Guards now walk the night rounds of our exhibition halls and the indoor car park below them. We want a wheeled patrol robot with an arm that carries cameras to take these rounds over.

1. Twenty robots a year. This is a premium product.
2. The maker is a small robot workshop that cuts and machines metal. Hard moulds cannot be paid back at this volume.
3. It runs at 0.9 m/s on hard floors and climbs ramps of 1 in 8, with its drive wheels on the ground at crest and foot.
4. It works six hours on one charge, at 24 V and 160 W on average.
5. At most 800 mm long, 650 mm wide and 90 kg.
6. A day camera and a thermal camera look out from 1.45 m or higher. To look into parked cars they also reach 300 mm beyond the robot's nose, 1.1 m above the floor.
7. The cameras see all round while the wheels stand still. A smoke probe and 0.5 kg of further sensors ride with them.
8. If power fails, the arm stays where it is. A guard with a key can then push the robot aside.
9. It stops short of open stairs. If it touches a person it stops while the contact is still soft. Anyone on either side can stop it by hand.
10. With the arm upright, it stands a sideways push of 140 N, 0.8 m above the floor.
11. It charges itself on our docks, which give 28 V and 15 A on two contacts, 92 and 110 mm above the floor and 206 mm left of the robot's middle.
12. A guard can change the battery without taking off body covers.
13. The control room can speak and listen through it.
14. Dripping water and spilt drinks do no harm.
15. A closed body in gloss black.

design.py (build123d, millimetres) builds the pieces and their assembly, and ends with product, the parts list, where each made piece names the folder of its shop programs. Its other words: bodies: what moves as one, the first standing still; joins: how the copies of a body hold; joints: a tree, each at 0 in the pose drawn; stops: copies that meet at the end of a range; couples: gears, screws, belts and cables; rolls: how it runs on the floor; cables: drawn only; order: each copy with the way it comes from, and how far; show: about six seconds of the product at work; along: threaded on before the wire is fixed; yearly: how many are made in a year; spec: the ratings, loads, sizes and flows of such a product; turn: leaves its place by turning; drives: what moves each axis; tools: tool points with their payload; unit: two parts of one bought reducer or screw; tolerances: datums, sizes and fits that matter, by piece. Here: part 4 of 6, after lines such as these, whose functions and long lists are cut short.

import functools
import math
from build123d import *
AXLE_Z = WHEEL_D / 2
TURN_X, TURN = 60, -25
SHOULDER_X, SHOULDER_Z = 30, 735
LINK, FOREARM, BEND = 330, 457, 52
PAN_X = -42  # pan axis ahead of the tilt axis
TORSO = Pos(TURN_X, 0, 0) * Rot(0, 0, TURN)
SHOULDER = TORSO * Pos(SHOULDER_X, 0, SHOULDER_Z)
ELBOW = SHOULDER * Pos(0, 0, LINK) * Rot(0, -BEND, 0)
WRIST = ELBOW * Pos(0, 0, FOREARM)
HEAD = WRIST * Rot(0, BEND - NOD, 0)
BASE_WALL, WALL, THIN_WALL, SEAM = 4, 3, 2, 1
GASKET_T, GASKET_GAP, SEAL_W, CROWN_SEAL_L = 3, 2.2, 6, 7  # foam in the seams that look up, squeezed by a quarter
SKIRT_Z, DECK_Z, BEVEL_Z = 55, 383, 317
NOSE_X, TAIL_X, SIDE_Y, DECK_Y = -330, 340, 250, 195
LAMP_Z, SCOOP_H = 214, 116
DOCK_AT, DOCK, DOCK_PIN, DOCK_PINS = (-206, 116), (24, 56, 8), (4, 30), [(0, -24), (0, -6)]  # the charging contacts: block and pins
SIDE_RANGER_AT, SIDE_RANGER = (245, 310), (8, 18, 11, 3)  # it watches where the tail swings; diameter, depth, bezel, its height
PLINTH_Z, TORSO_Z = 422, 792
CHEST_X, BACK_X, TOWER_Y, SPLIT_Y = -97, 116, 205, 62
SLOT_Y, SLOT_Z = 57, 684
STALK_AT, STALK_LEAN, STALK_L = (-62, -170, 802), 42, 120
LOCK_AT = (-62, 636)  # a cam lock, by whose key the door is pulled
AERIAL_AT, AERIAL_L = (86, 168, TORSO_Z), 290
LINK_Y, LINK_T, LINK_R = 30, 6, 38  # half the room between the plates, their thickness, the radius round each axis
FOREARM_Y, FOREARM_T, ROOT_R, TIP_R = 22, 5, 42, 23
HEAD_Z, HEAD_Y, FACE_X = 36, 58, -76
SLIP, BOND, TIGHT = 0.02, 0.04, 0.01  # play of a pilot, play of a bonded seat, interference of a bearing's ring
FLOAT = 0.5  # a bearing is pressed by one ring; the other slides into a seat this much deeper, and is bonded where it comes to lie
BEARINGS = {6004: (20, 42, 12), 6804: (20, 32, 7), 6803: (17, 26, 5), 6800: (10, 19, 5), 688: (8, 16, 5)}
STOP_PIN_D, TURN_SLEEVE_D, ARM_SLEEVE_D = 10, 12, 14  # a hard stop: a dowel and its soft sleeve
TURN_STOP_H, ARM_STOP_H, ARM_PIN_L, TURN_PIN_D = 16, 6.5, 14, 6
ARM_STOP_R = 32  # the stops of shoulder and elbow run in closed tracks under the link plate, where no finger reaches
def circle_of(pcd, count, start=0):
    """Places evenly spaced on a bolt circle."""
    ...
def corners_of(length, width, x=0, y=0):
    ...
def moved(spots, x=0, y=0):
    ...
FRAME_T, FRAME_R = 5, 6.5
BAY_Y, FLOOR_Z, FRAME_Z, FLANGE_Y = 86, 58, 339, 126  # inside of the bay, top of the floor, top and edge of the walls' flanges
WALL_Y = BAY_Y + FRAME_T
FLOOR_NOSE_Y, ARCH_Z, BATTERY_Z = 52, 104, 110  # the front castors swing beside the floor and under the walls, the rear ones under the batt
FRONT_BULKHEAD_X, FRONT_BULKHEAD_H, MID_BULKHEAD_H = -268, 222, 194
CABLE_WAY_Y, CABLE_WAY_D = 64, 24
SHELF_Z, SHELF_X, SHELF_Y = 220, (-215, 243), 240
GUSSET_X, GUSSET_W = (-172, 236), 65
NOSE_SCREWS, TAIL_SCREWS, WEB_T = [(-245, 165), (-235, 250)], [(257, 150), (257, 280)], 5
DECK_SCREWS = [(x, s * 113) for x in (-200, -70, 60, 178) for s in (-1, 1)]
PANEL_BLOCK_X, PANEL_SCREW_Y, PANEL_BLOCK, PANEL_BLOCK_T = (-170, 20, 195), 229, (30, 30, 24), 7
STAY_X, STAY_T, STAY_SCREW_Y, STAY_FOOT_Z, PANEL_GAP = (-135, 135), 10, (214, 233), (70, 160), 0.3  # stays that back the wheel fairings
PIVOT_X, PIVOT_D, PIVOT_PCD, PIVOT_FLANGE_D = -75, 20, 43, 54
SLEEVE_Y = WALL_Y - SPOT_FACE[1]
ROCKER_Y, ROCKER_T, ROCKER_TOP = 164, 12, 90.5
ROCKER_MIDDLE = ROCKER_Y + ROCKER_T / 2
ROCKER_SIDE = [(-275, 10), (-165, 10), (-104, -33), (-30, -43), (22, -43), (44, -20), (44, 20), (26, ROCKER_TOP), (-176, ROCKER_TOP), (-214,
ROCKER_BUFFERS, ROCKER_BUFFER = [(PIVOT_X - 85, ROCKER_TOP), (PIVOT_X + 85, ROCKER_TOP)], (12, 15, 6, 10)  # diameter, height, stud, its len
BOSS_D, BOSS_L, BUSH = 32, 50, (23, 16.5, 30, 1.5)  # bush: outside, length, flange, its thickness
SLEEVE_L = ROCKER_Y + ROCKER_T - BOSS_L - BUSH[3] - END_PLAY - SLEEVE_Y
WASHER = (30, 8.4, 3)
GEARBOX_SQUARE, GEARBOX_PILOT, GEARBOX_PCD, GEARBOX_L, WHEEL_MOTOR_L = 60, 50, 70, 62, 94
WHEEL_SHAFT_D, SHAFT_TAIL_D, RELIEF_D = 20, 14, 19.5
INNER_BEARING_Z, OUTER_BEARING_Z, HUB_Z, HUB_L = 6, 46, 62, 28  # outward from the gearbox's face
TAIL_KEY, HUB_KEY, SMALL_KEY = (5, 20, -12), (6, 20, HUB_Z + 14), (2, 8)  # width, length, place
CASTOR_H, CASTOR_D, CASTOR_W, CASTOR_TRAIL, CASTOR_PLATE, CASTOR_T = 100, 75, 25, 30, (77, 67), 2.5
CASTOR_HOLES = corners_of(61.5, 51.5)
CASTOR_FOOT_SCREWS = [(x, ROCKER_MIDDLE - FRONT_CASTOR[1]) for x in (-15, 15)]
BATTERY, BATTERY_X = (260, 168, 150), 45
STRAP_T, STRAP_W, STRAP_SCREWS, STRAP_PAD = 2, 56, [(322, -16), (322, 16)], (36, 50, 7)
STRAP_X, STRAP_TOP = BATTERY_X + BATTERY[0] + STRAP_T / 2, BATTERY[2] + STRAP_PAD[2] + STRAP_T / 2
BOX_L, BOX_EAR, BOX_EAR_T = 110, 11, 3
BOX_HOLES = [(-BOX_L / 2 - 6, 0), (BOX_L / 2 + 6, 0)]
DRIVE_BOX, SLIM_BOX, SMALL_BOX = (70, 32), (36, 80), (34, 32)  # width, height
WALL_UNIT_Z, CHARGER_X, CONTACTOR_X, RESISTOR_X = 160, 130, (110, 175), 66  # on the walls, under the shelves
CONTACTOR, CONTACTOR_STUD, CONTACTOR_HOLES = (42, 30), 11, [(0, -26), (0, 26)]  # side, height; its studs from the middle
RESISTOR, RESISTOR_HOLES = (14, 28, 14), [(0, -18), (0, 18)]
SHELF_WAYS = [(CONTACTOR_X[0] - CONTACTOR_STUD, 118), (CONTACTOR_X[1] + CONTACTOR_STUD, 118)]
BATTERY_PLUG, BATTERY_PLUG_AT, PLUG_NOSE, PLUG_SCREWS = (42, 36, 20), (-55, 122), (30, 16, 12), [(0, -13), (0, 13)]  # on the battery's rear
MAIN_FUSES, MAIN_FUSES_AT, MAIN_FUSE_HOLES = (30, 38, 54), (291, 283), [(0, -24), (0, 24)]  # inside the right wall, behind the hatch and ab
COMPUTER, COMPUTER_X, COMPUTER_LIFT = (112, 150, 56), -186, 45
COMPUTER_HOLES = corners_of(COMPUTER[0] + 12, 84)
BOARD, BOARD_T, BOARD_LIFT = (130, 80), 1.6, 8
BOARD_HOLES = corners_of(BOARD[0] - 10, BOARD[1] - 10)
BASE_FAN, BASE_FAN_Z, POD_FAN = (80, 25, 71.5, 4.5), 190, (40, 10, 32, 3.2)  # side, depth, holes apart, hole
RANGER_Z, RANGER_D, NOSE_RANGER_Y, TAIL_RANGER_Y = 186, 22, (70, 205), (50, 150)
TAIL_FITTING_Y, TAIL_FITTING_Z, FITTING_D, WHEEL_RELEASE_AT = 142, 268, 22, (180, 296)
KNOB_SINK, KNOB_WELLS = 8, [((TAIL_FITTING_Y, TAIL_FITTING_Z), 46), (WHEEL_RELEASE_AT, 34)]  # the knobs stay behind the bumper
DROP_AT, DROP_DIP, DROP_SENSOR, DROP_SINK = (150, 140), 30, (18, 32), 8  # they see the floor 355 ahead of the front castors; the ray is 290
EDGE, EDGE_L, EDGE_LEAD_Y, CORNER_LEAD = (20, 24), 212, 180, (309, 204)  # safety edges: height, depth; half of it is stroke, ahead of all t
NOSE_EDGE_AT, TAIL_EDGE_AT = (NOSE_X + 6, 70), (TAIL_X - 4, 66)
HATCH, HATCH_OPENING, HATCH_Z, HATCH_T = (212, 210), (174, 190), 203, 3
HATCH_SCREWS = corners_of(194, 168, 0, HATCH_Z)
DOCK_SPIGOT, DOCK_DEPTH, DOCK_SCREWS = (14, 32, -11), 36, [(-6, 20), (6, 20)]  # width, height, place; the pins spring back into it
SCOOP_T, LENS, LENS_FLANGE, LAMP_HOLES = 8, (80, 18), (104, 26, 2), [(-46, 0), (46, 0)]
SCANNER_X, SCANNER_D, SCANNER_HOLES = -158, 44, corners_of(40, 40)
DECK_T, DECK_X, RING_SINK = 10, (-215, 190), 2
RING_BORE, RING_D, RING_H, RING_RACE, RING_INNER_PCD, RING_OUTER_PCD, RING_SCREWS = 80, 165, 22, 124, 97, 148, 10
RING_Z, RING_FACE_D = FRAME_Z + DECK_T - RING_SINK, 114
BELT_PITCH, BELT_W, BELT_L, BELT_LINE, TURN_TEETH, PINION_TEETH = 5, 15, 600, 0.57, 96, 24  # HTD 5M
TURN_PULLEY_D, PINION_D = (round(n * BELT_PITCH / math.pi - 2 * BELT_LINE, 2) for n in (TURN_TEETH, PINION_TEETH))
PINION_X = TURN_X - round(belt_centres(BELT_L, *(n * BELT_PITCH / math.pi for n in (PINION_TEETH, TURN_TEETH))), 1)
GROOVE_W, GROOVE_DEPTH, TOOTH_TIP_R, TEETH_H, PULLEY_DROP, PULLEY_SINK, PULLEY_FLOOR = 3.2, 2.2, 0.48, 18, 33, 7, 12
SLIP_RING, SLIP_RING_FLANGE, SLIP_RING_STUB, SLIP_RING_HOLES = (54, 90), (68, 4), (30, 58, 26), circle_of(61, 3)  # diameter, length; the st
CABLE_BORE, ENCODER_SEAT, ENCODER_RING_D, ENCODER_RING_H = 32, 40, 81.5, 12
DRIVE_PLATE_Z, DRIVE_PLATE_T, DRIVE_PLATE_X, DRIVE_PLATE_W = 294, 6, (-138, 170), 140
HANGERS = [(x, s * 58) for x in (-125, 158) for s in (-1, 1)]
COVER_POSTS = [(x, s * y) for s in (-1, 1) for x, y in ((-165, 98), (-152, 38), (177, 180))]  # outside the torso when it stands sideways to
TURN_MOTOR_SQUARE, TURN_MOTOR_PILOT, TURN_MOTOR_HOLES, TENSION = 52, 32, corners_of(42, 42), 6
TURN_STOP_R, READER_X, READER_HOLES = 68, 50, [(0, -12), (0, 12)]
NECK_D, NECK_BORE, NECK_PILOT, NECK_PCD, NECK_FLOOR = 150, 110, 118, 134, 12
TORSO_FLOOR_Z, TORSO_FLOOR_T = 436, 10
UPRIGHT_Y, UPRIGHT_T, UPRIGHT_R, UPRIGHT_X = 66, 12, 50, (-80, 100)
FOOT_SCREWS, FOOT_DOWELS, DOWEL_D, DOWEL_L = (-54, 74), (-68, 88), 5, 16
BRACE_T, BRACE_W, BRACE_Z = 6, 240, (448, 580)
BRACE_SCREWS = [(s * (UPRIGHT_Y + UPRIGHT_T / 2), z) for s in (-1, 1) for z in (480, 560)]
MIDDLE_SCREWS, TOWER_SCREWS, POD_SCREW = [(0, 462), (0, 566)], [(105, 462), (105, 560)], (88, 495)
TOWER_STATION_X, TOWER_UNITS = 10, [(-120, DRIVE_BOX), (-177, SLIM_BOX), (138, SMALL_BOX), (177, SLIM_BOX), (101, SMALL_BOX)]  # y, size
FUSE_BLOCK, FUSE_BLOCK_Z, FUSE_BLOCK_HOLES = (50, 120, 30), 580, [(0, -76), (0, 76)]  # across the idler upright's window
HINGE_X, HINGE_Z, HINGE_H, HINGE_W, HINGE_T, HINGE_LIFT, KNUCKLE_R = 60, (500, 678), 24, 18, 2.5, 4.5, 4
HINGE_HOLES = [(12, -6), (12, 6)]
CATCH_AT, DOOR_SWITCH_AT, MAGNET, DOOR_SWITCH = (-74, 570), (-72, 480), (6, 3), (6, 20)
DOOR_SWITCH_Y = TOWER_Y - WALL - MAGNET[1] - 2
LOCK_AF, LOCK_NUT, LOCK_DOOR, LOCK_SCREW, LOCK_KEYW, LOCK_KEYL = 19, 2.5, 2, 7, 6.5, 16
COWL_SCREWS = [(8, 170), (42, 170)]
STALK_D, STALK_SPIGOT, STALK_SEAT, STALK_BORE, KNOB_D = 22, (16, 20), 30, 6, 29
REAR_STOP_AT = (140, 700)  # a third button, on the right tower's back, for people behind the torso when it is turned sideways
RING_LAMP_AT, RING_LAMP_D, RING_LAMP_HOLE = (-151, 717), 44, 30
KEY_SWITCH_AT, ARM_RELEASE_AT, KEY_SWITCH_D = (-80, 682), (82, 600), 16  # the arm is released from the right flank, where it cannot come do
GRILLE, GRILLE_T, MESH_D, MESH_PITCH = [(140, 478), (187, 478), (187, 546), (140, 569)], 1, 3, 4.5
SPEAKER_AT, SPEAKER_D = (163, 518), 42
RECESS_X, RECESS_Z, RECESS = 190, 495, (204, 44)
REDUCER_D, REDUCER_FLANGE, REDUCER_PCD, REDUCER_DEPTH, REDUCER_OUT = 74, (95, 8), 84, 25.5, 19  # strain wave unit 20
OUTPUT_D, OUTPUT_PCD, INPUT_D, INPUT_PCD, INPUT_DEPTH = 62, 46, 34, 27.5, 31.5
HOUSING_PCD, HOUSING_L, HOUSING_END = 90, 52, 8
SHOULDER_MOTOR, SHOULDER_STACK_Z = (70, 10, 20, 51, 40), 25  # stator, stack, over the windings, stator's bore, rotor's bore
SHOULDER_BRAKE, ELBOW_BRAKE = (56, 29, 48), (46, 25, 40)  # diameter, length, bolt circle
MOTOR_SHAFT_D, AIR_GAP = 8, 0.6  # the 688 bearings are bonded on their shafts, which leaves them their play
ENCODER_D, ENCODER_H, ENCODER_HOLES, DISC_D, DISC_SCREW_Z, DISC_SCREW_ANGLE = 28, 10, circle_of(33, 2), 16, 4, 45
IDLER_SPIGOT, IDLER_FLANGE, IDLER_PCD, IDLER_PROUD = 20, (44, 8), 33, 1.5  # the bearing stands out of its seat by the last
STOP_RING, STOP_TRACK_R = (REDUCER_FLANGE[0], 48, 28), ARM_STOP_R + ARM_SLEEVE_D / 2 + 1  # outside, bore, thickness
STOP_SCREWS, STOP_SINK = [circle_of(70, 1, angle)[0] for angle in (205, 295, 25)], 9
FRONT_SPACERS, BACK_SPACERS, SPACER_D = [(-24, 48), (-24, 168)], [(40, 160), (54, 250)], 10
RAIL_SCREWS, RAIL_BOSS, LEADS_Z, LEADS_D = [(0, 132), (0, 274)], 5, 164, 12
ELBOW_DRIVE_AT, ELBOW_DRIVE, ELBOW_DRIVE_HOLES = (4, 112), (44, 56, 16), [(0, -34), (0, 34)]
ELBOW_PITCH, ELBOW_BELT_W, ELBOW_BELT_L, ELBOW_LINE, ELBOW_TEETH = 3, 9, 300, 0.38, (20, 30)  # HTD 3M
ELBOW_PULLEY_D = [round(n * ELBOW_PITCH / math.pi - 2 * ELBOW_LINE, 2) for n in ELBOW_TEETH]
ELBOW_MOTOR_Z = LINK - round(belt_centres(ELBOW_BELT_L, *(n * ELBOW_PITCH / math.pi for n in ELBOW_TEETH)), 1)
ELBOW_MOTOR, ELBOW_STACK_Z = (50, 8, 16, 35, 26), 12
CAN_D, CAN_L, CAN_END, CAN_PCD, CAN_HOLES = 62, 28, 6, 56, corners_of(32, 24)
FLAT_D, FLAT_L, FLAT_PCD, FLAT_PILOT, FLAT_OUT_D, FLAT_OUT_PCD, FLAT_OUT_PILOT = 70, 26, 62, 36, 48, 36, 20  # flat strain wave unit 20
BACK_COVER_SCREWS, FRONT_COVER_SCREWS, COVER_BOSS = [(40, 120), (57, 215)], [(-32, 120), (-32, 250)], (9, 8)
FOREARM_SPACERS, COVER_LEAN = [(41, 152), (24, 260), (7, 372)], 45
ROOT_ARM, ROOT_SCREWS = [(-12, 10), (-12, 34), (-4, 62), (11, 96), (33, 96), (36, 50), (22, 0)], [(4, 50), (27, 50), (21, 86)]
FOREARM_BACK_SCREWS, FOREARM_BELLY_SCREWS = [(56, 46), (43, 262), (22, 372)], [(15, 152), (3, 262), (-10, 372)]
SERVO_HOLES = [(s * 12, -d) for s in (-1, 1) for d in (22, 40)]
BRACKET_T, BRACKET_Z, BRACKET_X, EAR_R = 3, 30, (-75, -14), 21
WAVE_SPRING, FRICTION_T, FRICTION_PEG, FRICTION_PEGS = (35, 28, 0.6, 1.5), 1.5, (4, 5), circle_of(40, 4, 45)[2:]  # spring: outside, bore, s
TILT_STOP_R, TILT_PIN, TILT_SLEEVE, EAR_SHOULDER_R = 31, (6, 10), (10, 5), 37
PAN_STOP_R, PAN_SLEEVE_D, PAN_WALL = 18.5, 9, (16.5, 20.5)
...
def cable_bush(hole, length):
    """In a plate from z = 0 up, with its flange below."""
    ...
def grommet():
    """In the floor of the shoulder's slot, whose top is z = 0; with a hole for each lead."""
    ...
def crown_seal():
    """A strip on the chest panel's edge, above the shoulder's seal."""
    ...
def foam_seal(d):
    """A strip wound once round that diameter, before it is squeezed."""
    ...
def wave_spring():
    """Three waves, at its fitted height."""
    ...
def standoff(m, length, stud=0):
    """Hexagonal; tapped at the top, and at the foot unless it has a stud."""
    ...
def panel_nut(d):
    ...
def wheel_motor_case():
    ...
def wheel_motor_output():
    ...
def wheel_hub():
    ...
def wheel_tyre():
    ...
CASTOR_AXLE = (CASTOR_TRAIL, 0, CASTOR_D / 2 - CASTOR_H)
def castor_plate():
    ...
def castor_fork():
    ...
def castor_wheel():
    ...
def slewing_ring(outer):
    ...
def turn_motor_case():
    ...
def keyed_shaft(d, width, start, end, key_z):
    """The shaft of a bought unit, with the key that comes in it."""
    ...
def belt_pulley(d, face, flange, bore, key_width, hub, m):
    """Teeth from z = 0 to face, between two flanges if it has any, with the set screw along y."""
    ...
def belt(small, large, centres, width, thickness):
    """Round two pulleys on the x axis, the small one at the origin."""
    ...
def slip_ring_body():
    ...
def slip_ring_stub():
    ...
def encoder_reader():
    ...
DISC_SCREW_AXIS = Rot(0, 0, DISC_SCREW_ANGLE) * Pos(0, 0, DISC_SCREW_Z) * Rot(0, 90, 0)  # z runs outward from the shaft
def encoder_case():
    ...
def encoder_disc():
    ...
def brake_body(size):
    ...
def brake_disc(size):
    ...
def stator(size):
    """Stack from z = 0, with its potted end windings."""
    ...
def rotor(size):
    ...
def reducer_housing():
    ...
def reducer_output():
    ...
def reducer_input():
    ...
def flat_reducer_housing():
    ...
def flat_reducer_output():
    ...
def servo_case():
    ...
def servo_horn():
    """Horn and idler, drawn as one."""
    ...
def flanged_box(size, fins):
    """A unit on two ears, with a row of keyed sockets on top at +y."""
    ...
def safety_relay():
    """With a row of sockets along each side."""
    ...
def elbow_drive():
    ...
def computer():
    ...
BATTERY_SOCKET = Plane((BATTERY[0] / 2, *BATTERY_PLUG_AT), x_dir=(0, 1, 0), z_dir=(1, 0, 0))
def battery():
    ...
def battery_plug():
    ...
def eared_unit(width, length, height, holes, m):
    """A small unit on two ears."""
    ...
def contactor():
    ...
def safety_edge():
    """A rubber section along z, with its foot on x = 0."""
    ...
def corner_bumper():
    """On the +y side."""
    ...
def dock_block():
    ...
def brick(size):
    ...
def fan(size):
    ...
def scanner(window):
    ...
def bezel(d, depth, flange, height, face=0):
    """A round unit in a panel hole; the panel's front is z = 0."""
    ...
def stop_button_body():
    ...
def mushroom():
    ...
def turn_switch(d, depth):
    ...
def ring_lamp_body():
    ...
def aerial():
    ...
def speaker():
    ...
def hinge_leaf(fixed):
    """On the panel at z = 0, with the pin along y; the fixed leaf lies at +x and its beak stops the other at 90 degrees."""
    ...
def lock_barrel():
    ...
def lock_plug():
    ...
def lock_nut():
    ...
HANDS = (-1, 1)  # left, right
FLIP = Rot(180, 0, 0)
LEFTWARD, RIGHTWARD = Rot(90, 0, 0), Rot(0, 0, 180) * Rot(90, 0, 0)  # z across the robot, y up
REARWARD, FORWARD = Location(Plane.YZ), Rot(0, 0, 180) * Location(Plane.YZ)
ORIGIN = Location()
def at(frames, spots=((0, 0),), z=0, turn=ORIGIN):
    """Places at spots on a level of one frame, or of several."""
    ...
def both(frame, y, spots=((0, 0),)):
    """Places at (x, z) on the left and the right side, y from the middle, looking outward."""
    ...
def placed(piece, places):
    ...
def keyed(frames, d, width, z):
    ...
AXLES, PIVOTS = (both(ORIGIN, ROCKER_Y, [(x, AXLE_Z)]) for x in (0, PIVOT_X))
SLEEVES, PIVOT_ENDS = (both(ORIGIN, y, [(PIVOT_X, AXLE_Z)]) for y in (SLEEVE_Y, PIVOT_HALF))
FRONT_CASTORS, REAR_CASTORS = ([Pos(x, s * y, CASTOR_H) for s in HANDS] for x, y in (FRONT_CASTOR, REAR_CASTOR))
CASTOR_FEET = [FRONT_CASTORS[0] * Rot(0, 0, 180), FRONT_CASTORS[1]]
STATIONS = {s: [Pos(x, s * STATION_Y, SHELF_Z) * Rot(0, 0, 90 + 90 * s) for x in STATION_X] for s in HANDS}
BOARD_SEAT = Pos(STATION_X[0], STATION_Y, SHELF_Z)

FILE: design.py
COMPUTER_SEAT, BATTERY_SEAT = Pos(COMPUTER_X, 0, FLOOR_Z + COMPUTER_LIFT), Pos(BATTERY_X + BATTERY[0] / 2, 0, BATTERY_Z)
BASE_FAN_SEAT = Pos(FRONT_BULKHEAD_X, 0, BASE_FAN_Z) * FORWARD
DECK, SLEW = Pos(0, 0, FRAME_Z), Pos(TURN_X, 0, RING_Z)
SLEWING, SCANNER_SEAT = TORSO * Pos(0, 0, RING_Z), Pos(SCANNER_X, 0, FRAME_Z + DECK_T)
PULLEY = SLEW * Rot(0, 0, TURN)
DRIVE_PLATE = Pos(0, 0, DRIVE_PLATE_Z - DRIVE_PLATE_T)
TURN_MOTOR, PINION = DRIVE_PLATE * Pos(PINION_X, 0, 0), Pos(PINION_X, 0, RING_Z - PULLEY_DROP + 0.5)
PANEL_BLOCKS = [Pos(x, s * PANEL_SCREW_Y, SHELF_Z) * Rot(0, 0, 90 - 90 * s) for s in HANDS for x in PANEL_BLOCK_X]
LAMPS = [Location(Plane((SCOOP.origin.X, s * SCOOP.origin.Y, LAMP_Z), x_dir=(0, 0, 1), z_dir=(SCOOP.z_dir.X, s * SCOOP.z_dir.Y, 0)))
         * Pos(0, 0, -SCOOP_T - LENS_FLANGE[2]) for s in HANDS]
NOSE_RANGERS = [Pos(NOSE_X, s * y, RANGER_Z) * FORWARD for s in HANDS for y in NOSE_RANGER_Y]
HATCH_SEAT = Pos(TAIL_X, 0, 0) * REARWARD
TAIL_RANGERS = [HATCH_SEAT * Pos(s * y, RANGER_Z, z) for s in HANDS for y, z in zip(TAIL_RANGER_Y, (HATCH_T, 0))]
DOCK_SEAT, WHEEL_RELEASE = HATCH_SEAT * Pos(DOCK_AT), HATCH_SEAT * Pos(*WHEEL_RELEASE_AT, -KNOB_SINK)
NOSE_DROPS, TAIL_DROPS = ([Pos(0, (s - 1) * DROP_AT[0], 0) * Location(drop_seat(way)) for s in HANDS] for way in (-1, 1))
NOSE_EDGES, TAIL_EDGES = ([Pos(x, s * (EDGE_L / 2 + 3), z) * turn for s in HANDS] for (x, z), turn in ((NOSE_EDGE_AT, RIGHTWARD), (TAIL_EDGE_AT, LEFTWARD)))
STAYS = [Pos(x - s * STAY_T / 2, 0, 0) * (REARWARD if s > 0 else FORWARD) for s in HANDS for x in STAY_X]
CHARGER_SEAT = Pos(CHARGER_X, -WALL_Y, WALL_UNIT_Z) * LEFTWARD
*CONTACTORS, RESISTOR_SEAT = (Pos(x, WALL_Y, WALL_UNIT_Z) * RIGHTWARD for x in (*CONTACTOR_X, RESISTOR_X))
PLUG_SEAT = BATTERY_SEAT * Location(BATTERY_SOCKET)
MAIN_FUSE_SEAT = Pos(MAIN_FUSES_AT[0], BAY_Y, MAIN_FUSES_AT[1]) * LEFTWARD * Rot(0, 0, 90)
SLIP_RING_Z = RING_Z - PULLEY_DROP + PULLEY_FLOOR
SLIP_RING_SEAT = TORSO * Pos(0, 0, SLIP_RING_Z)
TAIL_FITTINGS = [Pos(TAIL_X - KNOB_SINK * (s > 0), s * TAIL_FITTING_Y, TAIL_FITTING_Z) * REARWARD for s in HANDS]

TORSO_FLOOR = TORSO * Pos(0, 0, TORSO_FLOOR_Z)
TORSO_UNDERSIDE = TORSO_FLOOR * Pos(0, 0, -TORSO_FLOOR_T)
TOWER_SEATS = [TORSO_FLOOR * Pos(x, y, 0) * Rot(0, 0, 180 * (y > 0)) for x, y in TOWER_STATIONS]
BRACES = [TORSO * Pos(UPRIGHT_X[0], 0, 0) * FORWARD, TORSO * Pos(UPRIGHT_X[1], 0, 0) * REARWARD]
SKINS = [TORSO * Pos(CHEST_X, 0, 0) * FORWARD, TORSO * Pos(BACK_X, 0, 0) * REARWARD]
REDUCER = SHOULDER * Pos(0, -UPRIGHT_Y, 0) * RIGHTWARD
MOTOR, IDLER = both(SHOULDER, UPRIGHT_Y + UPRIGHT_T)
IDLER_SEAT = SHOULDER * Pos(0, UPRIGHT_Y, 0) * LEFTWARD
STOP_SEATS = [TORSO * Location(stop_seat(s)) for s in HANDS]
RING_LAMP, KEY_SWITCH, REAR_STOP = (SKINS[1] * Pos(*spot) for spot in (RING_LAMP_AT, KEY_SWITCH_AT, REAR_STOP_AT))
ARM_RELEASE = both(TORSO, TOWER_Y, [ARM_RELEASE_AT])[1]
LOCKS = [place * Rot(0, 0, angle) for place, angle in zip(both(TORSO, TOWER_Y, [LOCK_AT]), (180, 0))]
SLOT_GASKETS = [TORSO * Location(SLOT_SEAM) * turn for turn in (Pos(0, 0, GASKET_T) * Rot(0, 180, 0), ORIGIN)]
FUSE_BLOCK_SEAT = TORSO * Pos(TOWER_STATION_X, UPRIGHT_Y + UPRIGHT_T, FUSE_BLOCK_Z) * RIGHTWARD * Rot(0, 0, 90)
HINGES = [TORSO * Pos(HINGE_X, s * TOWER_Y, z) * Rot(-90 * s, 0, 0) for s in HANDS for z in HINGE_Z]
POD_FAN_SEAT = TORSO * Pos(RECESS_X - 8, 0, RECESS_Z) * FORWARD

LINK_INSIDE = SHOULDER * Pos(0, -LINK_Y, 0) * LEFTWARD  # the drive plate's inner face, z outward
IDLER_INSIDE = SHOULDER * Pos(0, LINK_Y, 0) * LEFTWARD
STUB = SHOULDER * Pos(0, LINK_Y + LINK_T, 0) * RIGHTWARD
CAN, FLAT = (SHOULDER * Pos(0, -LINK_Y, z) * RIGHTWARD for z in (ELBOW_MOTOR_Z, LINK))
ELBOW_DRIVE_SEAT = SHOULDER * Pos(ELBOW_DRIVE_AT[0], -LINK_Y, ELBOW_DRIVE_AT[1]) * RIGHTWARD
ELBOW_SENSOR = STUB * Pos(0, LINK, 0)
ARM_STOPS = [STUB * Pos(0, ARM_STOP_R, ARM_PIN_L - LINK_T - ARM_STOP_H), IDLER_INSIDE * Pos(0, LINK - ARM_STOP_R, 0)]
ELBOW_FACE, PULLEY_SET_SCREW = ELBOW_BELT_W + 1, Pos(0, MOTOR_SHAFT_D / 2 + 4, PULLEY_KEY_Z) * Rot(-90, 0, 0)
DISC_SET_SCREW = DISC_SCREW_AXIS * Pos(0, 0, (MOTOR_SHAFT_D - SLIP) / 2 + 4)
LINK_COVER_SCREWS, FOREARM_COVER_SCREWS = BACK_COVER_SCREWS + FRONT_COVER_SCREWS, FOREARM_BACK_SCREWS + FOREARM_BELLY_SCREWS
WRIST_SIDES, TILT_STOPS = (both(WRIST, FOREARM_Y + FOREARM_T, [(0, -r)]) for r in (0, TILT_STOP_R))
PAN_STOP = HEAD * Pos(PAN_X + PAN_STOP_R, 0, BRACKET_Z)
HEAD_FACE = HEAD * Pos(FACE_X, 0, 0) * REARWARD
CAMERAS = [HEAD_FACE * Pos(size[0], CAMERA_Z, FACE_T) for size in (ZOOM_CAMERA, THERMAL_CAMERA)]
SHOULDER_BRAKE_Z, ELBOW_BRAKE_Z = HOUSING_L, CAN_L + CAN_END
SHOULDER_SENSOR, ELBOW_MOTOR_SENSOR = MOTOR * Pos(0, 0, SHOULDER_BRAKE_Z + SHOULDER_BRAKE[1]), CAN * Pos(0, 0, ELBOW_BRAKE_Z + ELBOW_BRAKE[1])

if __name__ == "__main__":
    assembly = Compound(children=[
        Pos(0, 0, FLOOR_Z - FRAME_T) * make_frame_floor(),  # Frame floor-1
        ORIGIN * make_left_wall(),  # Left wall-1
        ORIGIN * make_right_wall(),  # Right wall-1
        Pos(FRONT_BULKHEAD_X, 0, FLOOR_Z) * REARWARD * make_front_bulkhead(),  # Front bulkhead-1
        Pos(BATTERY_X - FRAME_T, 0, FLOOR_Z) * REARWARD * make_middle_bulkhead(),  # Middle bulkhead-1
        Pos(0, 0, SHELF_Z - FRAME_T) * make_left_shelf(),  # Left shelf-1
        Pos(0, 0, SHELF_Z - FRAME_T) * make_right_shelf(),  # Right shelf-1
        *placed(make_gusset(), [Pos(x + FRAME_T * (s < 0), s * WALL_Y, BATTERY_Z) * (REARWARD if s > 0 else FORWARD) for s in HANDS for x in GUSSET_X]),  # Gusset
        Pos(0, 0, CASTOR_H) * make_battery_shelf(),  # Battery shelf-1
        *placed(cable_bush(CABLE_WAY_D, FRAME_T), [Pos(FRONT_BULKHEAD_X, s * CABLE_WAY_Y, RANGER_Z) * REARWARD for s in HANDS]),  # Bulkhead cable bush
        *placed(cable_bush(CABLE_WAY_D, FRAME_T), at(ORIGIN, SHELF_WAYS, SHELF_Z, FLIP)),  # Shelf cable bush
        *placed(make_panel_stay(), STAYS),  # Panel stay
        *placed(cap_screw(5, 16), at(ORIGIN, [(x, s * y) for s in HANDS for x in STAY_X for y in STAY_SCREW_Y], SHELF_Z)),  # Stay screw
        *placed(clinch_nut(), at(DECK, DECK_SCREWS, -FRAME_T, FLIP)),  # Deck nut
        *placed(make_pivot_sleeve(), SLEEVES),  # Pivot sleeve
        *placed(cap_screw(5, 16), at(SLEEVES, circle_of(PIVOT_PCD, 4, 45), BAY_Y - SLEEVE_Y, FLIP)),  # Sleeve screw
        Pos(PIVOT_X, 0, AXLE_Z) * LEFTWARD * make_pivot_shaft(),  # Pivot shaft-1
        *placed(set_screw(5, 6), at(SLEEVES, [(0, PIVOT_D / 2 - SLIP + 6)], SLEEVE_L - 10, Rot(-90, 0, 0))),  # Pivot set screw
        *placed(ring(*WASHER), PIVOT_ENDS),  # Pivot washer
        *placed(cap_screw(8, 16), at(PIVOT_ENDS, z=WASHER[2])),  # Pivot screw
        *placed(castor_plate(), REAR_CASTORS),  # Rear castor plate
        *placed(castor_fork(), REAR_CASTORS),  # Rear castor fork
        *placed(castor_wheel(), [place * Pos(CASTOR_AXLE) * LEFTWARD for place in REAR_CASTORS]),  # Rear castor wheel
        *placed(button_screw(8, 12), at(REAR_CASTORS, CASTOR_HOLES, -CASTOR_T, FLIP)),  # Rear castor screw

        *placed(make_rocker(), [Pos(0, s * ROCKER_Y + ROCKER_T * (s > 0), AXLE_Z) * LEFTWARD for s in HANDS]),  # Rocker
        *placed(make_rocker_boss(), PIVOTS),  # Rocker boss
        *placed(cap_screw(5, 20), at(PIVOTS, circle_of(PIVOT_PCD, 4, 45), ROCKER_T)),  # Boss screw
        *placed(flanged_bush(), at(PIVOTS, z=ROCKER_T - BOSS_L, turn=FLIP)),  # Inner bush
        *placed(flanged_bush(), at(PIVOTS, z=ROCKER_T)),  # Outer bush
        *placed(buffer(*ROCKER_BUFFER), [Pos(x, s * ROCKER_MIDDLE, AXLE_Z + z) for s in HANDS for x, z in ROCKER_BUFFERS]),  # Rocker buffer
        *placed(make_castor_foot(), CASTOR_FEET),  # Castor foot
        *placed(cap_screw(6, 35), at(CASTOR_FEET, CASTOR_FOOT_SCREWS, ROCKER_SIDE[-1][1])),  # Foot screw
        *placed(castor_plate(), FRONT_CASTORS),  # Front castor plate
        *placed(castor_fork(), FRONT_CASTORS),  # Front castor fork
        *placed(castor_wheel(), [place * Pos(CASTOR_AXLE) * LEFTWARD for place in FRONT_CASTORS]),  # Front castor wheel
        *placed(button_screw(8, 12), at(FRONT_CASTORS, CASTOR_HOLES, -CASTOR_T, FLIP)),  # Front castor screw
        *placed(wheel_motor_case(), AXLES),  # Wheel motor
        *placed(wheel_motor_output(), AXLES),  # Wheel motor output
        *placed(make_bearing_housing(), AXLES),  # Bearing housing
        *placed(cap_screw(5, 30), at(AXLES, circle_of(GEARBOX_PCD, 4, 45), ROCKER_T + 8)),  # Gearbox screw
        *placed(bearing_ring(6004, True), at(AXLES, z=INNER_BEARING_Z)),  # Inboard bearing outer ring
        *placed(bearing_ring(6004, False), at(AXLES, z=INNER_BEARING_Z)),  # Inboard bearing inner ring
        *placed(bearing_ring(6004, True), at(AXLES, z=OUTER_BEARING_Z)),  # Outboard bearing outer ring
        *placed(bearing_ring(6004, False), at(AXLES, z=OUTER_BEARING_Z)),  # Outboard bearing inner ring
        *placed(make_wheel_shaft(), AXLES),  # Wheel shaft
        *placed(circlip(), at(AXLES, z=INNER_BEARING_Z - 1.25)),  # Wheel circlip
        *placed(key(*TAIL_KEY[:2]), keyed(AXLES, SHAFT_TAIL_D, TAIL_KEY[0], TAIL_KEY[2])),  # Gearbox key
        *placed(key(*HUB_KEY[:2]), keyed(AXLES, WHEEL_SHAFT_D, HUB_KEY[0], HUB_KEY[2])),  # Wheel key
        *placed(wheel_hub(), AXLES),  # Wheel hub
        *placed(wheel_tyre(), AXLES),  # Tyre
        *placed(ring(*WASHER), at(AXLES, z=HUB_Z + HUB_L)),  # Wheel washer
        *placed(cap_screw(8, 16), at(AXLES, z=HUB_Z + HUB_L + WASHER[2])),  # Wheel screw

        BATTERY_SEAT * battery(),  # Battery-1
        PLUG_SEAT * battery_plug(),  # Battery plug-1
        *placed(cap_screw(3, 25), at(PLUG_SEAT, PLUG_SCREWS, BATTERY_PLUG[2])),  # Plug screw
        MAIN_FUSE_SEAT * eared_unit(*MAIN_FUSES, MAIN_FUSE_HOLES, 4),  # Battery fuse block-1
        *placed(cap_screw(4, 8), at(MAIN_FUSE_SEAT, MAIN_FUSE_HOLES, BOX_EAR_T)),  # Main fuse screw
        CHARGER_SEAT * flanged_box(DRIVE_BOX, 3),  # Charging diode-1
        *placed(contactor(), CONTACTORS),  # Contactor
        *placed(cap_screw(4, 8), at(CHARGER_SEAT, BOX_HOLES, BOX_EAR_T) + at(CONTACTORS, CONTACTOR_HOLES, BOX_EAR_T)),  # Wall unit screw
        RESISTOR_SEAT * eared_unit(*RESISTOR, RESISTOR_HOLES, 3),  # Precharge resistor-1
        *placed(cap_screw(3, 8), at(RESISTOR_SEAT, RESISTOR_HOLES, BOX_EAR_T)),  # Resistor screw
        Pos(STRAP_X - 30, 0, BATTERY_Z + BATTERY[2]) * brick(STRAP_PAD),  # Strap pad-1
        Pos(0, 0, BATTERY_Z) * make_battery_strap(),  # Battery strap-1
        *placed(cap_screw(5, 10), at(ORIGIN, STRAP_SCREWS, BATTERY_Z + STRAP_T)),  # Strap screw
        *placed(standoff(4, COMPUTER_LIFT, FRAME_T), at(COMPUTER_SEAT, COMPUTER_HOLES, -COMPUTER_LIFT)),  # Computer standoff
        COMPUTER_SEAT * computer(),  # Computer-1
        *placed(cap_screw(4, 10), at(COMPUTER_SEAT, COMPUTER_HOLES, BOX_EAR_T)),  # Computer screw
        BASE_FAN_SEAT * fan(BASE_FAN),  # Base fan-1
        *placed(cap_screw(4, 30), at(BASE_FAN_SEAT, corners_of(BASE_FAN[2], BASE_FAN[2]), BASE_FAN[1])),  # Base fan screw
        STATIONS[-1][2] * flanged_box(DRIVE_BOX, 5),  # Turn servo drive-1
        *placed(flanged_box(DRIVE_BOX, 5), [STATIONS[s][1] for s in HANDS]),  # Wheel servo drive
        STATIONS[-1][0] * flanged_box(DRIVE_BOX, 3),  # Converter-1
        STATIONS[1][2] * safety_relay(),  # Safety relay-1
        *placed(cap_screw(4, 8), at(STATIONS[-1] + STATIONS[1][1:], BOX_HOLES, BOX_EAR_T)),  # Shelf screw
        *placed(standoff(3, BOARD_LIFT, 6), at(BOARD_SEAT, BOARD_HOLES)),  # Board standoff
        BOARD_SEAT * Pos(0, 0, BOARD_LIFT) * make_power_board(),  # Power board-1
        *placed(cap_screw(3, 8), at(BOARD_SEAT, BOARD_HOLES, BOARD_LIFT + BOARD_T)),  # Board screw

        DECK * make_deck_plate(),  # Deck plate-1
        *placed(cap_screw(6, 20), at(DECK, DECK_SCREWS, DECK_T)),  # Deck screw
        SLEW * slewing_ring(True),  # Slewing bearing outer ring-1
        PULLEY * slewing_ring(False),  # Slewing bearing inner ring-1
        *placed(cap_screw(5, 25), at(SLEW, circle_of(RING_OUTER_PCD, RING_SCREWS), RING_H - 5.4)),  # Slewing bearing screw
        PULLEY * make_turn_pulley(),  # Turn pulley-1
        *placed(cap_screw(5, 35), at(PULLEY, circle_of(RING_INNER_PCD, RING_SCREWS), PULLEY_SINK - PULLEY_DROP, FLIP)),  # Turn pulley screw
        PULLEY * Pos(-TURN_STOP_R, 0, -PULLEY_DROP - 12) * dowel(TURN_PIN_D, 24),  # Turn pulley pin-1
        PULLEY * Pos(0, 0, -PULLEY_DROP - ENCODER_RING_H) * ring(ENCODER_RING_D, ENCODER_SEAT, ENCODER_RING_H),  # Turn encoder ring-1
        SLIP_RING_SEAT * slip_ring_body(),  # Slip ring-1
        Pos(TURN_X, 0, SLIP_RING_Z) * slip_ring_stub(),  # Slip ring stub-1
        *placed(cap_screw(3, 10), at(SLIP_RING_SEAT, SLIP_RING_HOLES, SLIP_RING_FLANGE[1])),  # Slip ring screw
        DRIVE_PLATE * make_drive_plate(),  # Drive plate-1
        *placed(make_hanger(), at(DRIVE_PLATE, HANGERS, DRIVE_PLATE_T)),  # Hanger
        *placed(button_screw(5, 16), at(DRIVE_PLATE, HANGERS, 0, FLIP)),  # Lower hanger screw
        *placed(button_screw(5, 20), at(DECK, HANGERS, DECK_T)),  # Upper hanger screw
        Pos(TURN_X + READER_X, 0, DRIVE_PLATE_Z) * encoder_reader(),  # Turn encoder reader-1
        *placed(cap_screw(3, 12), at(DRIVE_PLATE, moved(READER_HOLES, TURN_X + READER_X), 0, FLIP)),  # Reader screw
        DRIVE_PLATE * Pos(TURN_X + TURN_STOP_R, 0, 0) * dowel(STOP_PIN_D, DRIVE_PLATE_T + TURN_STOP_H),  # Turn stop pin-1
        DRIVE_PLATE * Pos(TURN_X + TURN_STOP_R, 0, DRIVE_PLATE_T) * stop_sleeve(TURN_SLEEVE_D, TURN_STOP_H),  # Turn stop sleeve-1
        TURN_MOTOR * turn_motor_case(),  # Turn motor-1
        TURN_MOTOR * keyed_shaft(12, 4, -16.9, 44, 32),  # Turn motor shaft-1
        *placed(cap_screw(4, 14), at(TURN_MOTOR, TURN_MOTOR_HOLES, DRIVE_PLATE_T)),  # Turn motor screw
        PINION * belt_pulley(PINION_D, BELT_W + 2, 1.5, 12, 4, 8, 5),  # Turn motor pulley-1
        PINION * Pos(0, 12, -5.5) * Rot(-90, 0, 0) * set_screw(5, 6),  # Turn pulley set screw-1
        PINION * Pos(0, 0, 1) * belt(PINION_D, TURN_PULLEY_D, TURN_X - PINION_X, BELT_W, 1.7),  # Turn belt-1
        SCANNER_SEAT * scanner(False),  # Laser scanner-1
        SCANNER_SEAT * scanner(True),  # Scanner window-1
        *placed(cap_screw(3, 16), at(SCANNER_SEAT, SCANNER_HOLES, -DECK_T, FLIP)),  # Scanner screw
        Pos(SCANNER_X, 0, DECK_Z - (BASE_WALL + SEAL_W) / 2) * foam_seal(SCANNER_D),  # Scanner seal-1
        *placed(standoff(5, DECK_Z - BASE_WALL - FRAME_Z - DECK_T, 8), at(DECK, COVER_POSTS, DECK_T)),  # Cover post

        ORIGIN * make_left_nose_cover(),  # Left nose cover-1
        ORIGIN * make_right_nose_cover(),  # Right nose cover-1
        Location(MIDDLE_SEAM) * make_nose_gasket(),  # Nose gasket-1
        *placed(button_screw(5, 10), both(ORIGIN, WALL_Y + WEB_T, NOSE_SCREWS)),  # Nose screw
        *placed(bezel(RANGER_D, 20, 28, 3, 18), NOSE_RANGERS),  # Nose ranger
        *placed(safety_edge(), NOSE_EDGES),  # Nose safety edge
        *placed(dowel(*DROP_SENSOR), at(NOSE_DROPS, turn=FLIP)),  # Nose drop sensor
        ORIGIN * make_left_tail_cover(),  # Left tail cover-1
        ORIGIN * make_right_tail_cover(),  # Right tail cover-1
        Location(MIDDLE_SEAM) * make_tail_gasket(),  # Tail gasket-1
        *placed(button_screw(5, 10), both(ORIGIN, WALL_Y + WEB_T, TAIL_SCREWS)),  # Tail screw
        *placed(bezel(RANGER_D, 20, 28, 3, 18), TAIL_RANGERS),  # Tail ranger
        *placed(safety_edge(), TAIL_EDGES),  # Tail safety edge
        ORIGIN * mirrored(corner_bumper()),  # Left corner bumper-1
        ORIGIN * corner_bumper(),  # Right corner bumper-1
        *placed(bezel(*SIDE_RANGER), both(ORIGIN, SIDE_Y, [SIDE_RANGER_AT])),  # Side ranger
        *placed(dowel(*DROP_SENSOR), at(TAIL_DROPS, turn=FLIP)),  # Tail drop sensor
        HATCH_SEAT * make_battery_hatch(),  # Battery hatch-1
        *placed(insert(4), at(HATCH_SEAT, HATCH_SCREWS)),  # Hatch insert
        *placed(button_screw(4, 10), at(HATCH_SEAT, HATCH_SCREWS, HATCH_T)),  # Hatch screw
        DOCK_SEAT * dock_block(),  # Dock contact block-1
        *placed(dowel(*DOCK_PIN), at(DOCK_SEAT, DOCK_PINS)),  # Dock contact
        *placed(tapping_screw(9.5), at(DOCK_SEAT, DOCK_SCREWS, 3)),  # Dock screw
        WHEEL_RELEASE * turn_switch(KEY_SWITCH_D, 24),  # Wheel release switch-1
        WHEEL_RELEASE * Pos(0, 0, -BASE_WALL) * FLIP * panel_nut(KEY_SWITCH_D),  # Wheel release nut-1
        *placed(make_tail_lamp_lens(), LAMPS),  # Tail lamp lens
        *placed(make_lamp_board(), at(LAMPS, z=-BOARD_T)),  # Lamp board
        *placed(tapping_screw(9.5), at(LAMPS, LAMP_HOLES, -BOARD_T, FLIP)),  # Lamp screw
        TAIL_FITTINGS[0] * bezel(FITTING_D, 30, 30, 5, 16),  # Charging socket-1
        TAIL_FITTINGS[1] * turn_switch(FITTING_D, 40),  # Isolator-1
        *placed(panel_nut(FITTING_D), at(TAIL_FITTINGS, z=-BASE_WALL, turn=FLIP)),  # Tail fitting nut
        ORIGIN * make_left_side_panel(),  # Left side panel-1
        ORIGIN * make_right_side_panel(),  # Right side panel-1
        *placed(make_panel_block(), PANEL_BLOCKS),  # Panel block
        *placed(button_screw(5, 12), at(PANEL_BLOCKS, z=PANEL_BLOCK_T)),  # Panel screw
        ORIGIN * make_left_deck_cover(),  # Left deck cover-1
        ORIGIN * make_right_deck_cover(),  # Right deck cover-1
        Location(MIDDLE_SEAM) * make_front_deck_gasket(),  # Front deck gasket-1
        Location(MIDDLE_SEAM) * make_rear_deck_gasket(),  # Rear deck gasket-1
        *placed(button_screw(5, 10), at(ORIGIN, COVER_POSTS, DECK_Z)),  # Deck cover screw

        SLEWING * Pos(0, 0, RING_H) * make_neck(),  # Neck-1
        *placed(cap_screw(5, 20), at(SLEWING, circle_of(RING_INNER_PCD, RING_SCREWS), RING_H + NECK_FLOOR)),  # Neck screw
        TORSO_UNDERSIDE * make_torso_floor(),  # Torso floor-1
        *placed(cap_screw(6, 20), at(TORSO_FLOOR, circle_of(NECK_PCD, 8, 22.5))),  # Torso floor screw
        SHOULDER * Pos(0, -UPRIGHT_Y, 0) * LEFTWARD * make_drive_upright(),  # Drive upright-1
        IDLER_SEAT * Pos(0, 0, -UPRIGHT_T) * make_idler_upright(),  # Idler upright-1
        *placed(dowel(DOWEL_D, DOWEL_L), at(TORSO_UNDERSIDE, FEET_DOWELS, TORSO_FLOOR_T - DOWEL_L / 2)),  # Upright dowel
        *placed(cap_screw(6, 20), at(TORSO_UNDERSIDE, FEET, 0, FLIP)),  # Upright screw
        *placed(make_brace(), BRACES),  # Brace
        *placed(cap_screw(5, 16), at(BRACES, BRACE_SCREWS, BRACE_T)),  # Brace screw
        TOWER_SEATS[0] * flanged_box(DRIVE_BOX, 5),  # Shoulder servo drive-1
        TOWER_SEATS[1] * flanged_box(SLIM_BOX, 0),  # Intercom-1
        TOWER_SEATS[2] * flanged_box(SMALL_BOX, 2),  # Head converter-1
        TOWER_SEATS[3] * flanged_box(SLIM_BOX, 2),  # Router-1
        TOWER_SEATS[4] * flanged_box(SMALL_BOX, 2),  # Servo converter-1
        FUSE_BLOCK_SEAT * eared_unit(*FUSE_BLOCK, FUSE_BLOCK_HOLES, 4),  # Torso fuse block-1
        *placed(cap_screw(4, 8), at(FUSE_BLOCK_SEAT, FUSE_BLOCK_HOLES, BOX_EAR_T)),  # Fuse block screw
        *placed(cap_screw(4, 10), at(TOWER_SEATS, BOX_HOLES, BOX_EAR_T)),  # Tower unit screw

        REDUCER * reducer_housing(),  # Shoulder reducer housing-1
        REDUCER * reducer_output(),  # Shoulder reducer output-1

        REDUCER * reducer_input(),  # Shoulder reducer input-1
        *placed(cap_screw(3, 16), at(REDUCER, circle_of(REDUCER_PCD, 12), REDUCER_FLANGE[1])),  # Shoulder reducer screw
        MOTOR * make_shoulder_rotor_shaft(),  # Shoulder rotor shaft-1
        *placed(cap_screw(3, 20), at(MOTOR, circle_of(INPUT_PCD, 6), SHOULDER_STACK_Z + SHOULDER_MOTOR[1] + 1)),  # Rotor shaft screw
        MOTOR * Pos(0, 0, SHOULDER_STACK_Z) * rotor(SHOULDER_MOTOR),  # Shoulder rotor-1
        MOTOR * Pos(0, 0, SHOULDER_STACK_Z) * stator(SHOULDER_MOTOR),  # Shoulder stator-1
        MOTOR * make_shoulder_motor_housing(),  # Shoulder motor housing-1
        *placed(cap_screw(4, 14), at(MOTOR, circle_of(HOUSING_PCD, 6, 15), 6)),  # Shoulder housing screw
        MOTOR * Pos(0, 0, HOUSING_L - HOUSING_END) * bearing_ring(6800, True),  # Shoulder motor bearing outer ring-1
        MOTOR * Pos(0, 0, HOUSING_L - HOUSING_END) * bearing_ring(6800, False),  # Shoulder motor bearing inner ring-1
        *placed(key(*SMALL_KEY), keyed(MOTOR, MOTOR_SHAFT_D, SMALL_KEY[0], SHOULDER_KEY_Z)),  # Shoulder brake key
        MOTOR * Pos(0, 0, SHOULDER_BRAKE_Z) * brake_body(SHOULDER_BRAKE),  # Shoulder brake-1
        MOTOR * Pos(0, 0, SHOULDER_BRAKE_Z) * brake_disc(SHOULDER_BRAKE),  # Shoulder brake disc-1
        *placed(cap_screw(3, 35), at(SHOULDER_SENSOR, circle_of(SHOULDER_BRAKE[2], 3, 90))),  # Shoulder brake screw
        SHOULDER_SENSOR * encoder_case(),  # Shoulder motor encoder-1
        SHOULDER_SENSOR * encoder_disc(),  # Shoulder motor encoder disc-1
        SHOULDER_SENSOR * DISC_SET_SCREW * set_screw(3, 4),  # Shoulder motor encoder set screw-1
        *placed(cap_screw(3, 14), at(SHOULDER_SENSOR, ENCODER_HOLES, ENCODER_H)),  # Shoulder motor encoder screw
        IDLER_SEAT * Pos(0, 0, IDLER_PROUD) * FLIP * bearing_ring(6804, True),  # Shoulder idler bearing outer ring-1
        IDLER_SEAT * Pos(0, 0, IDLER_PROUD) * FLIP * bearing_ring(6804, False),  # Shoulder idler bearing inner ring-1
        IDLER_SEAT * make_shoulder_stop(),  # Shoulder stop-1
        *placed(cap_screw(6, 30), at(IDLER_SEAT, STOP_SCREWS, STOP_RING[2] - STOP_SINK)),  # Shoulder stop screw
        IDLER * encoder_case(),  # Shoulder encoder-1
        IDLER * encoder_disc(),  # Shoulder encoder disc-1
        IDLER * DISC_SET_SCREW * set_screw(3, 4),  # Shoulder encoder set screw-1
        *placed(cap_screw(3, 14), at(IDLER, ENCODER_HOLES, ENCODER_H)),  # Shoulder encoder screw

        TORSO * make_chest_panel(),  # Chest panel-1
        TORSO * make_back_panel(),  # Back panel-1
        TORSO * Pos(SHOULDER_X, 0, SLOT_Z) * grommet(),  # Slot grommet-1
        *placed(make_slot_gasket(), SLOT_GASKETS),  # Slot gasket
        *placed(crown_seal(), SLOT_GASKETS),  # Crown seal
        *placed(foam_seal(REDUCER_FLANGE[0]), both(SHOULDER, UPRIGHT_Y - REDUCER_FLANGE[1])),  # Shoulder seal
        *placed(button_screw(4, 16), at(SKINS, MIDDLE_SCREWS)),  # Middle panel screw
        TORSO * make_left_tower_shell(),  # Left tower shell-1
        TORSO * make_right_tower_shell(),  # Right tower shell-1
        *placed(make_tower_gasket(), [TORSO * Pos(0, s * (SPLIT_Y + GASKET_GAP) + GASKET_T * (s < 0), 0) * LEFTWARD for s in HANDS]),  # Tower gasket
        *placed(button_screw(4, 16), at(SKINS, SHELL_SCREWS[len(MIDDLE_SCREWS):])),  # Tower screw
        TORSO * make_left_cowl(),  # Left cowl-1
        TORSO * make_right_cowl(),  # Right cowl-1
        *placed(tapping_screw(9.5), at(TORSO, flipped(COWL_SCREWS) + COWL_SCREWS, TORSO_Z - WALL, FLIP)),  # Cowl screw
        TORSO * STALK * make_stalk(),  # Stalk-1
        TORSO * STALK * Pos(0, STALK_SEAT / 2, -8) * Rot(-90, 0, 0) * button_screw(4, 12),  # Stalk screw-1
        TORSO * STALK * Pos(0, 0, STALK_L - 6) * ring(9.7, 0, 5),  # Microphone-1
        *placed(stop_button_body(), STOP_SEATS),  # Emergency stop
        *placed(mushroom(), STOP_SEATS),  # Emergency stop head
        *placed(panel_nut(FITTING_D), at(STOP_SEATS, z=-WALL, turn=FLIP)),  # Emergency stop nut
        REAR_STOP * stop_button_body(),  # Rear emergency stop-1
        REAR_STOP * mushroom(),  # Rear emergency stop head-1
        REAR_STOP * Pos(0, 0, -WALL) * FLIP * panel_nut(FITTING_D),  # Rear emergency stop nut-1
        RING_LAMP * ring_lamp_body(),  # Ring lamp-1
        RING_LAMP * Pos(0, 0, 2) * ring(RING_LAMP_D - 5, RING_LAMP_D - 17, 2),  # Ring lamp lens-1
        RING_LAMP * Pos(0, 0, -WALL) * FLIP * panel_nut(RING_LAMP_HOLE),  # Ring lamp nut-1
        KEY_SWITCH * turn_switch(KEY_SWITCH_D, 24),  # Reset switch-1
        KEY_SWITCH * Pos(0, 0, -WALL) * FLIP * panel_nut(KEY_SWITCH_D),  # Reset switch nut-1
        ARM_RELEASE * turn_switch(KEY_SWITCH_D, 24),  # Arm release switch-1
        ARM_RELEASE * Pos(0, 0, -WALL) * FLIP * panel_nut(KEY_SWITCH_D),  # Arm release nut-1
        TORSO * Pos(AERIAL_AT) * aerial(),  # Aerial-1
        TORSO * Pos(AERIAL_AT) * Pos(0, 0, -WALL) * FLIP * panel_nut(6.35),  # Aerial nut-1
        TORSO * make_left_door(),  # Left door-1
        TORSO * make_right_door(),  # Right door-1
        *placed(hinge_leaf(True), HINGES),  # Tower hinge leaf
        *placed(hinge_leaf(False), HINGES),  # Door hinge leaf
        *placed(tapping_screw(9.5), at(HINGES, HINGE_HOLES, HINGE_T)),  # Tower hinge screw
        *placed(tapping_screw(9.5), at(HINGES, [(-x, y) for x, y in HINGE_HOLES], HINGE_T)),  # Door hinge screw
        *placed(lock_barrel(), LOCKS),  # Door lock barrel
        *placed(lock_plug(), LOCKS),  # Door lock plug
        *placed(lock_nut(), at(LOCKS, z=LOCK_DOOR - WALL)),  # Door lock nut
        *placed(ring(MAGNET[0], 0, MAGNET[1]), both(TORSO, TOWER_Y - WALL - 2 * MAGNET[1], [CATCH_AT])),  # Tower magnet
        *placed(ring(MAGNET[0], 0, MAGNET[1]), both(TORSO, TOWER_Y - WALL - MAGNET[1], [CATCH_AT, DOOR_SWITCH_AT])),  # Door magnet
        *placed(dowel(*DOOR_SWITCH), both(TORSO, DOOR_SWITCH_Y - DOOR_SWITCH[1], [DOOR_SWITCH_AT])),  # Door switch
        TORSO * make_pod(),  # Pod-1
        TORSO * make_apron(),  # Apron-1
        *placed(cap_screw(4, 20), at(SKINS, POD_SCREWS, 4)),  # Well screw
        *placed(make_pod_grille(), [TORSO * Pos(0, s * POD_Y + GRILLE_T * (s < 0), 0) * LEFTWARD for s in HANDS]),  # Pod grille
        *placed(speaker(), at(both(TORSO, POD_Y - WALL, [SPEAKER_AT]), turn=FLIP)),  # Speaker
        POD_FAN_SEAT * fan(POD_FAN),  # Pod fan-1
        *placed(tapping_screw(16), at(POD_FAN_SEAT, corners_of(POD_FAN[2], POD_FAN[2])[1:3], POD_FAN[1])),  # Pod fan screw

        REDUCER * Pos(0, 0, REDUCER_OUT) * make_shoulder_hub(),  # Shoulder hub-1
        LINK_INSIDE * make_drive_link_plate(),  # Drive link plate-1
        *placed(cap_screw(4, 22), at(LINK_INSIDE, circle_of(OUTPUT_PCD, 8), 0, FLIP)),  # Shoulder output screw
        IDLER_INSIDE * Pos(0, 0, -LINK_T) * make_idler_link_plate(),  # Idler link plate-1
        STUB * make_idler_stub(),  # Idler stub-1
        *placed(cap_screw(4, 14), at(STUB, circle_of(IDLER_PCD, 4, 45), IDLER_FLANGE[1])),  # Idler stub screw
        *placed(dowel(STOP_PIN_D, ARM_PIN_L), at(ARM_STOPS, z=ARM_STOP_H - ARM_PIN_L)),  # Arm stop pin
        *placed(stop_sleeve(ARM_SLEEVE_D, ARM_STOP_H), ARM_STOPS),  # Arm stop sleeve
        IDLER_INSIDE * Pos(0, LEADS_Z, 0) * FLIP * cable_bush(LEADS_D, LINK_T),  # Link cable bush-1
        *placed(make_link_spacer(), at(SHOULDER * LEFTWARD, FRONT_SPACERS + BACK_SPACERS)),  # Link spacer
        *placed(sunk_screw(4, 14), both(SHOULDER, LINK_Y + LINK_T, FRONT_SPACERS + BACK_SPACERS)),  # Link spacer screw
        SHOULDER * make_link_cover(),  # Link cover-1
        SHOULDER * make_link_front_cover(),  # Link front cover-1
        *placed(insert(3), at(LINK_INSIDE, LINK_COVER_SCREWS)),  # Link cover insert
        *placed(sunk_screw(3, 10), at(LINK_INSIDE, LINK_COVER_SCREWS, LINK_T)),  # Link cover screw
        *placed(make_link_rail_cover(), [SHOULDER * Rot(0, 0, 180), SHOULDER]),  # Link rail cover
        *placed(cap_screw(3, 10), both(SHOULDER, LINK_Y + LINK_T + RAIL_BOSS, RAIL_SCREWS)),  # Rail screw
        ELBOW_DRIVE_SEAT * elbow_drive(),  # Elbow servo drive-1
        *placed(cap_screw(3, 8), at(ELBOW_DRIVE_SEAT, ELBOW_DRIVE_HOLES, 2)),  # Elbow servo drive screw

        CAN * make_elbow_motor_housing(),  # Elbow motor housing-1
        *placed(cap_screw(3, 12), at(CAN, CAN_HOLES, -LINK_T, FLIP)),  # Elbow motor screw
        CAN * Pos(0, 0, ELBOW_STACK_Z) * stator(ELBOW_MOTOR),  # Elbow stator-1
        CAN * Pos(0, 0, ELBOW_STACK_Z) * rotor(ELBOW_MOTOR),  # Elbow rotor-1
        CAN * make_elbow_rotor_shaft(),  # Elbow rotor shaft-1
        *placed(bearing_ring(688, True), [CAN * Pos(0, 0, z) for z in (CAN_END - BEARINGS[688][2], CAN_L)]),  # Elbow motor bearing outer ring
        *placed(bearing_ring(688, False), [CAN * Pos(0, 0, z) for z in (CAN_END - BEARINGS[688][2], CAN_L)]),  # Elbow motor bearing inner ring
        CAN * Pos(0, 0, CAN_L) * make_elbow_motor_cap(),  # Elbow motor cap-1
        *placed(cap_screw(3, 12), at(CAN, circle_of(CAN_PCD, 4, 45), ELBOW_BRAKE_Z)),  # Elbow cap screw
        *placed(key(*SMALL_KEY), [place for z in (PULLEY_KEY_Z, ELBOW_KEY_Z) for place in keyed(CAN, MOTOR_SHAFT_D, SMALL_KEY[0], z)]),  # Elbow key
        CAN * Pos(0, 0, ELBOW_BRAKE_Z) * brake_body(ELBOW_BRAKE),  # Elbow brake-1
        CAN * Pos(0, 0, ELBOW_BRAKE_Z) * brake_disc(ELBOW_BRAKE),  # Elbow brake disc-1
        *placed(cap_screw(3, 30), at(ELBOW_MOTOR_SENSOR, circle_of(ELBOW_BRAKE[2], 3, 90))),  # Elbow brake screw
        ELBOW_MOTOR_SENSOR * encoder_case(),  # Elbow motor encoder-1
        ELBOW_MOTOR_SENSOR * encoder_disc(),  # Elbow motor encoder disc-1
        ELBOW_MOTOR_SENSOR * DISC_SET_SCREW * set_screw(3, 4),  # Elbow motor encoder set screw-1
        *placed(cap_screw(3, 14), at(ELBOW_MOTOR_SENSOR, ENCODER_HOLES, ENCODER_H)),  # Elbow motor encoder screw
        CAN * Pos(0, 0, PULLEY_KEY_Z - ELBOW_FACE / 2) * belt_pulley(ELBOW_PULLEY_D[0], ELBOW_FACE, 1, MOTOR_SHAFT_D, SMALL_KEY[0], 0, 3),  # Elbow motor pulley-1
        FLAT * Pos(0, 0, PULLEY_KEY_Z - ELBOW_FACE / 2) * belt_pulley(ELBOW_PULLEY_D[1], ELBOW_FACE, 0, MOTOR_SHAFT_D, SMALL_KEY[0], 0, 3),  # Elbow input pulley-1
        CAN * PULLEY_SET_SCREW * set_screw(3, 4),  # Motor pulley set screw-1
        FLAT * PULLEY_SET_SCREW * set_screw(3, 4),  # Input pulley set screw-1
        CAN * Pos(0, 0, PULLEY_KEY_Z - ELBOW_BELT_W / 2) * Rot(0, 0, 90) * belt(*ELBOW_PULLEY_D, LINK - ELBOW_MOTOR_Z, ELBOW_BELT_W, 1.2),  # Elbow belt-1
        FLAT * flat_reducer_housing(),  # Elbow reducer housing-1
        FLAT * keyed_shaft(MOTOR_SHAFT_D, SMALL_KEY[0], PULLEY_KEY_Z - 6, 13.5, PULLEY_KEY_Z),  # Elbow reducer input-1
        ELBOW * Pos(0, -LINK_Y, 0) * RIGHTWARD * flat_reducer_output(),  # Elbow reducer output-1
        *placed(sunk_screw(3, 12), at(FLAT, circle_of(FLAT_PCD, 8, 22.5), -LINK_T, FLIP)),  # Elbow reducer screw
        IDLER_INSIDE * Pos(0, LINK, -FLOAT) * FLIP * bearing_ring(6803, True),  # Elbow idler bearing outer ring-1
        IDLER_INSIDE * Pos(0, LINK, -FLOAT) * FLIP * bearing_ring(6803, False),  # Elbow idler bearing inner ring-1
        ELBOW_SENSOR * encoder_case(),  # Elbow encoder-1
        ELBOW_SENSOR * encoder_disc(),  # Elbow encoder disc-1
        ELBOW_SENSOR * DISC_SET_SCREW * set_screw(3, 4),  # Elbow encoder set screw-1
        *placed(cap_screw(3, 14), at(ELBOW_SENSOR, ENCODER_HOLES, ENCODER_H)),  # Elbow encoder screw

        ELBOW * RIGHTWARD * make_elbow_hub(),  # Elbow hub-1
        ELBOW * Pos(0, FOREARM_Y, 0) * LEFTWARD * make_forearm_root(),  # Forearm root-1
        *placed(sunk_screw(4, 14), both(ELBOW, FOREARM_Y + FOREARM_T, ROOT_SCREWS)),  # Forearm root screw
        *placed(sunk_screw(4, 35), at(ELBOW * RIGHTWARD, circle_of(FLAT_OUT_PCD, 8), FOREARM_Y + FOREARM_T)),  # Elbow output screw
        ELBOW * Pos(0, -FOREARM_Y, 0) * LEFTWARD * make_left_forearm_plate(),  # Left forearm plate-1
        ELBOW * Pos(0, FOREARM_Y + FOREARM_T, 0) * LEFTWARD * make_right_forearm_plate(),  # Right forearm plate-1
        *placed(make_forearm_spacer(), at(ELBOW * LEFTWARD, FOREARM_SPACERS)),  # Forearm spacer
        *placed(sunk_screw(4, 14), both(ELBOW, FOREARM_Y + FOREARM_T, FOREARM_SPACERS)),  # Forearm spacer screw
        ELBOW * Rot(0, -COVER_LEAN, 0) * make_forearm_cover(),  # Forearm cover-1
        ELBOW * Rot(0, -COVER_LEAN, 0) * make_forearm_belly_cover(),  # Forearm belly cover-1
        *placed(insert(3), at(ELBOW * LEFTWARD, FOREARM_COVER_SCREWS, FOREARM_Y)),  # Forearm cover insert
        *placed(sunk_screw(3, 10), at(ELBOW * LEFTWARD, FOREARM_COVER_SCREWS, FOREARM_Y + FOREARM_T)),  # Forearm cover screw
        WRIST * LEFTWARD * servo_case(),  # Tilt servo-1
        HEAD * LEFTWARD * servo_horn(),  # Tilt servo horn-1
        *placed(sunk_screw(3, 10), both(WRIST, FOREARM_Y + FOREARM_T, SERVO_HOLES)),  # Tilt servo screw
        *placed(wave_spring(), WRIST_SIDES),  # Tilt wave spring
        *placed(make_friction_ring(), at(WRIST_SIDES, z=WAVE_SPRING[3])),  # Friction ring
        *placed(dowel(*TILT_PIN), at(TILT_STOPS, z=0.5 - FOREARM_T)),  # Tilt stop pin
        *placed(stop_sleeve(*TILT_SLEEVE, TILT_PIN[0]), at(TILT_STOPS, z=0.5)),  # Tilt stop sleeve
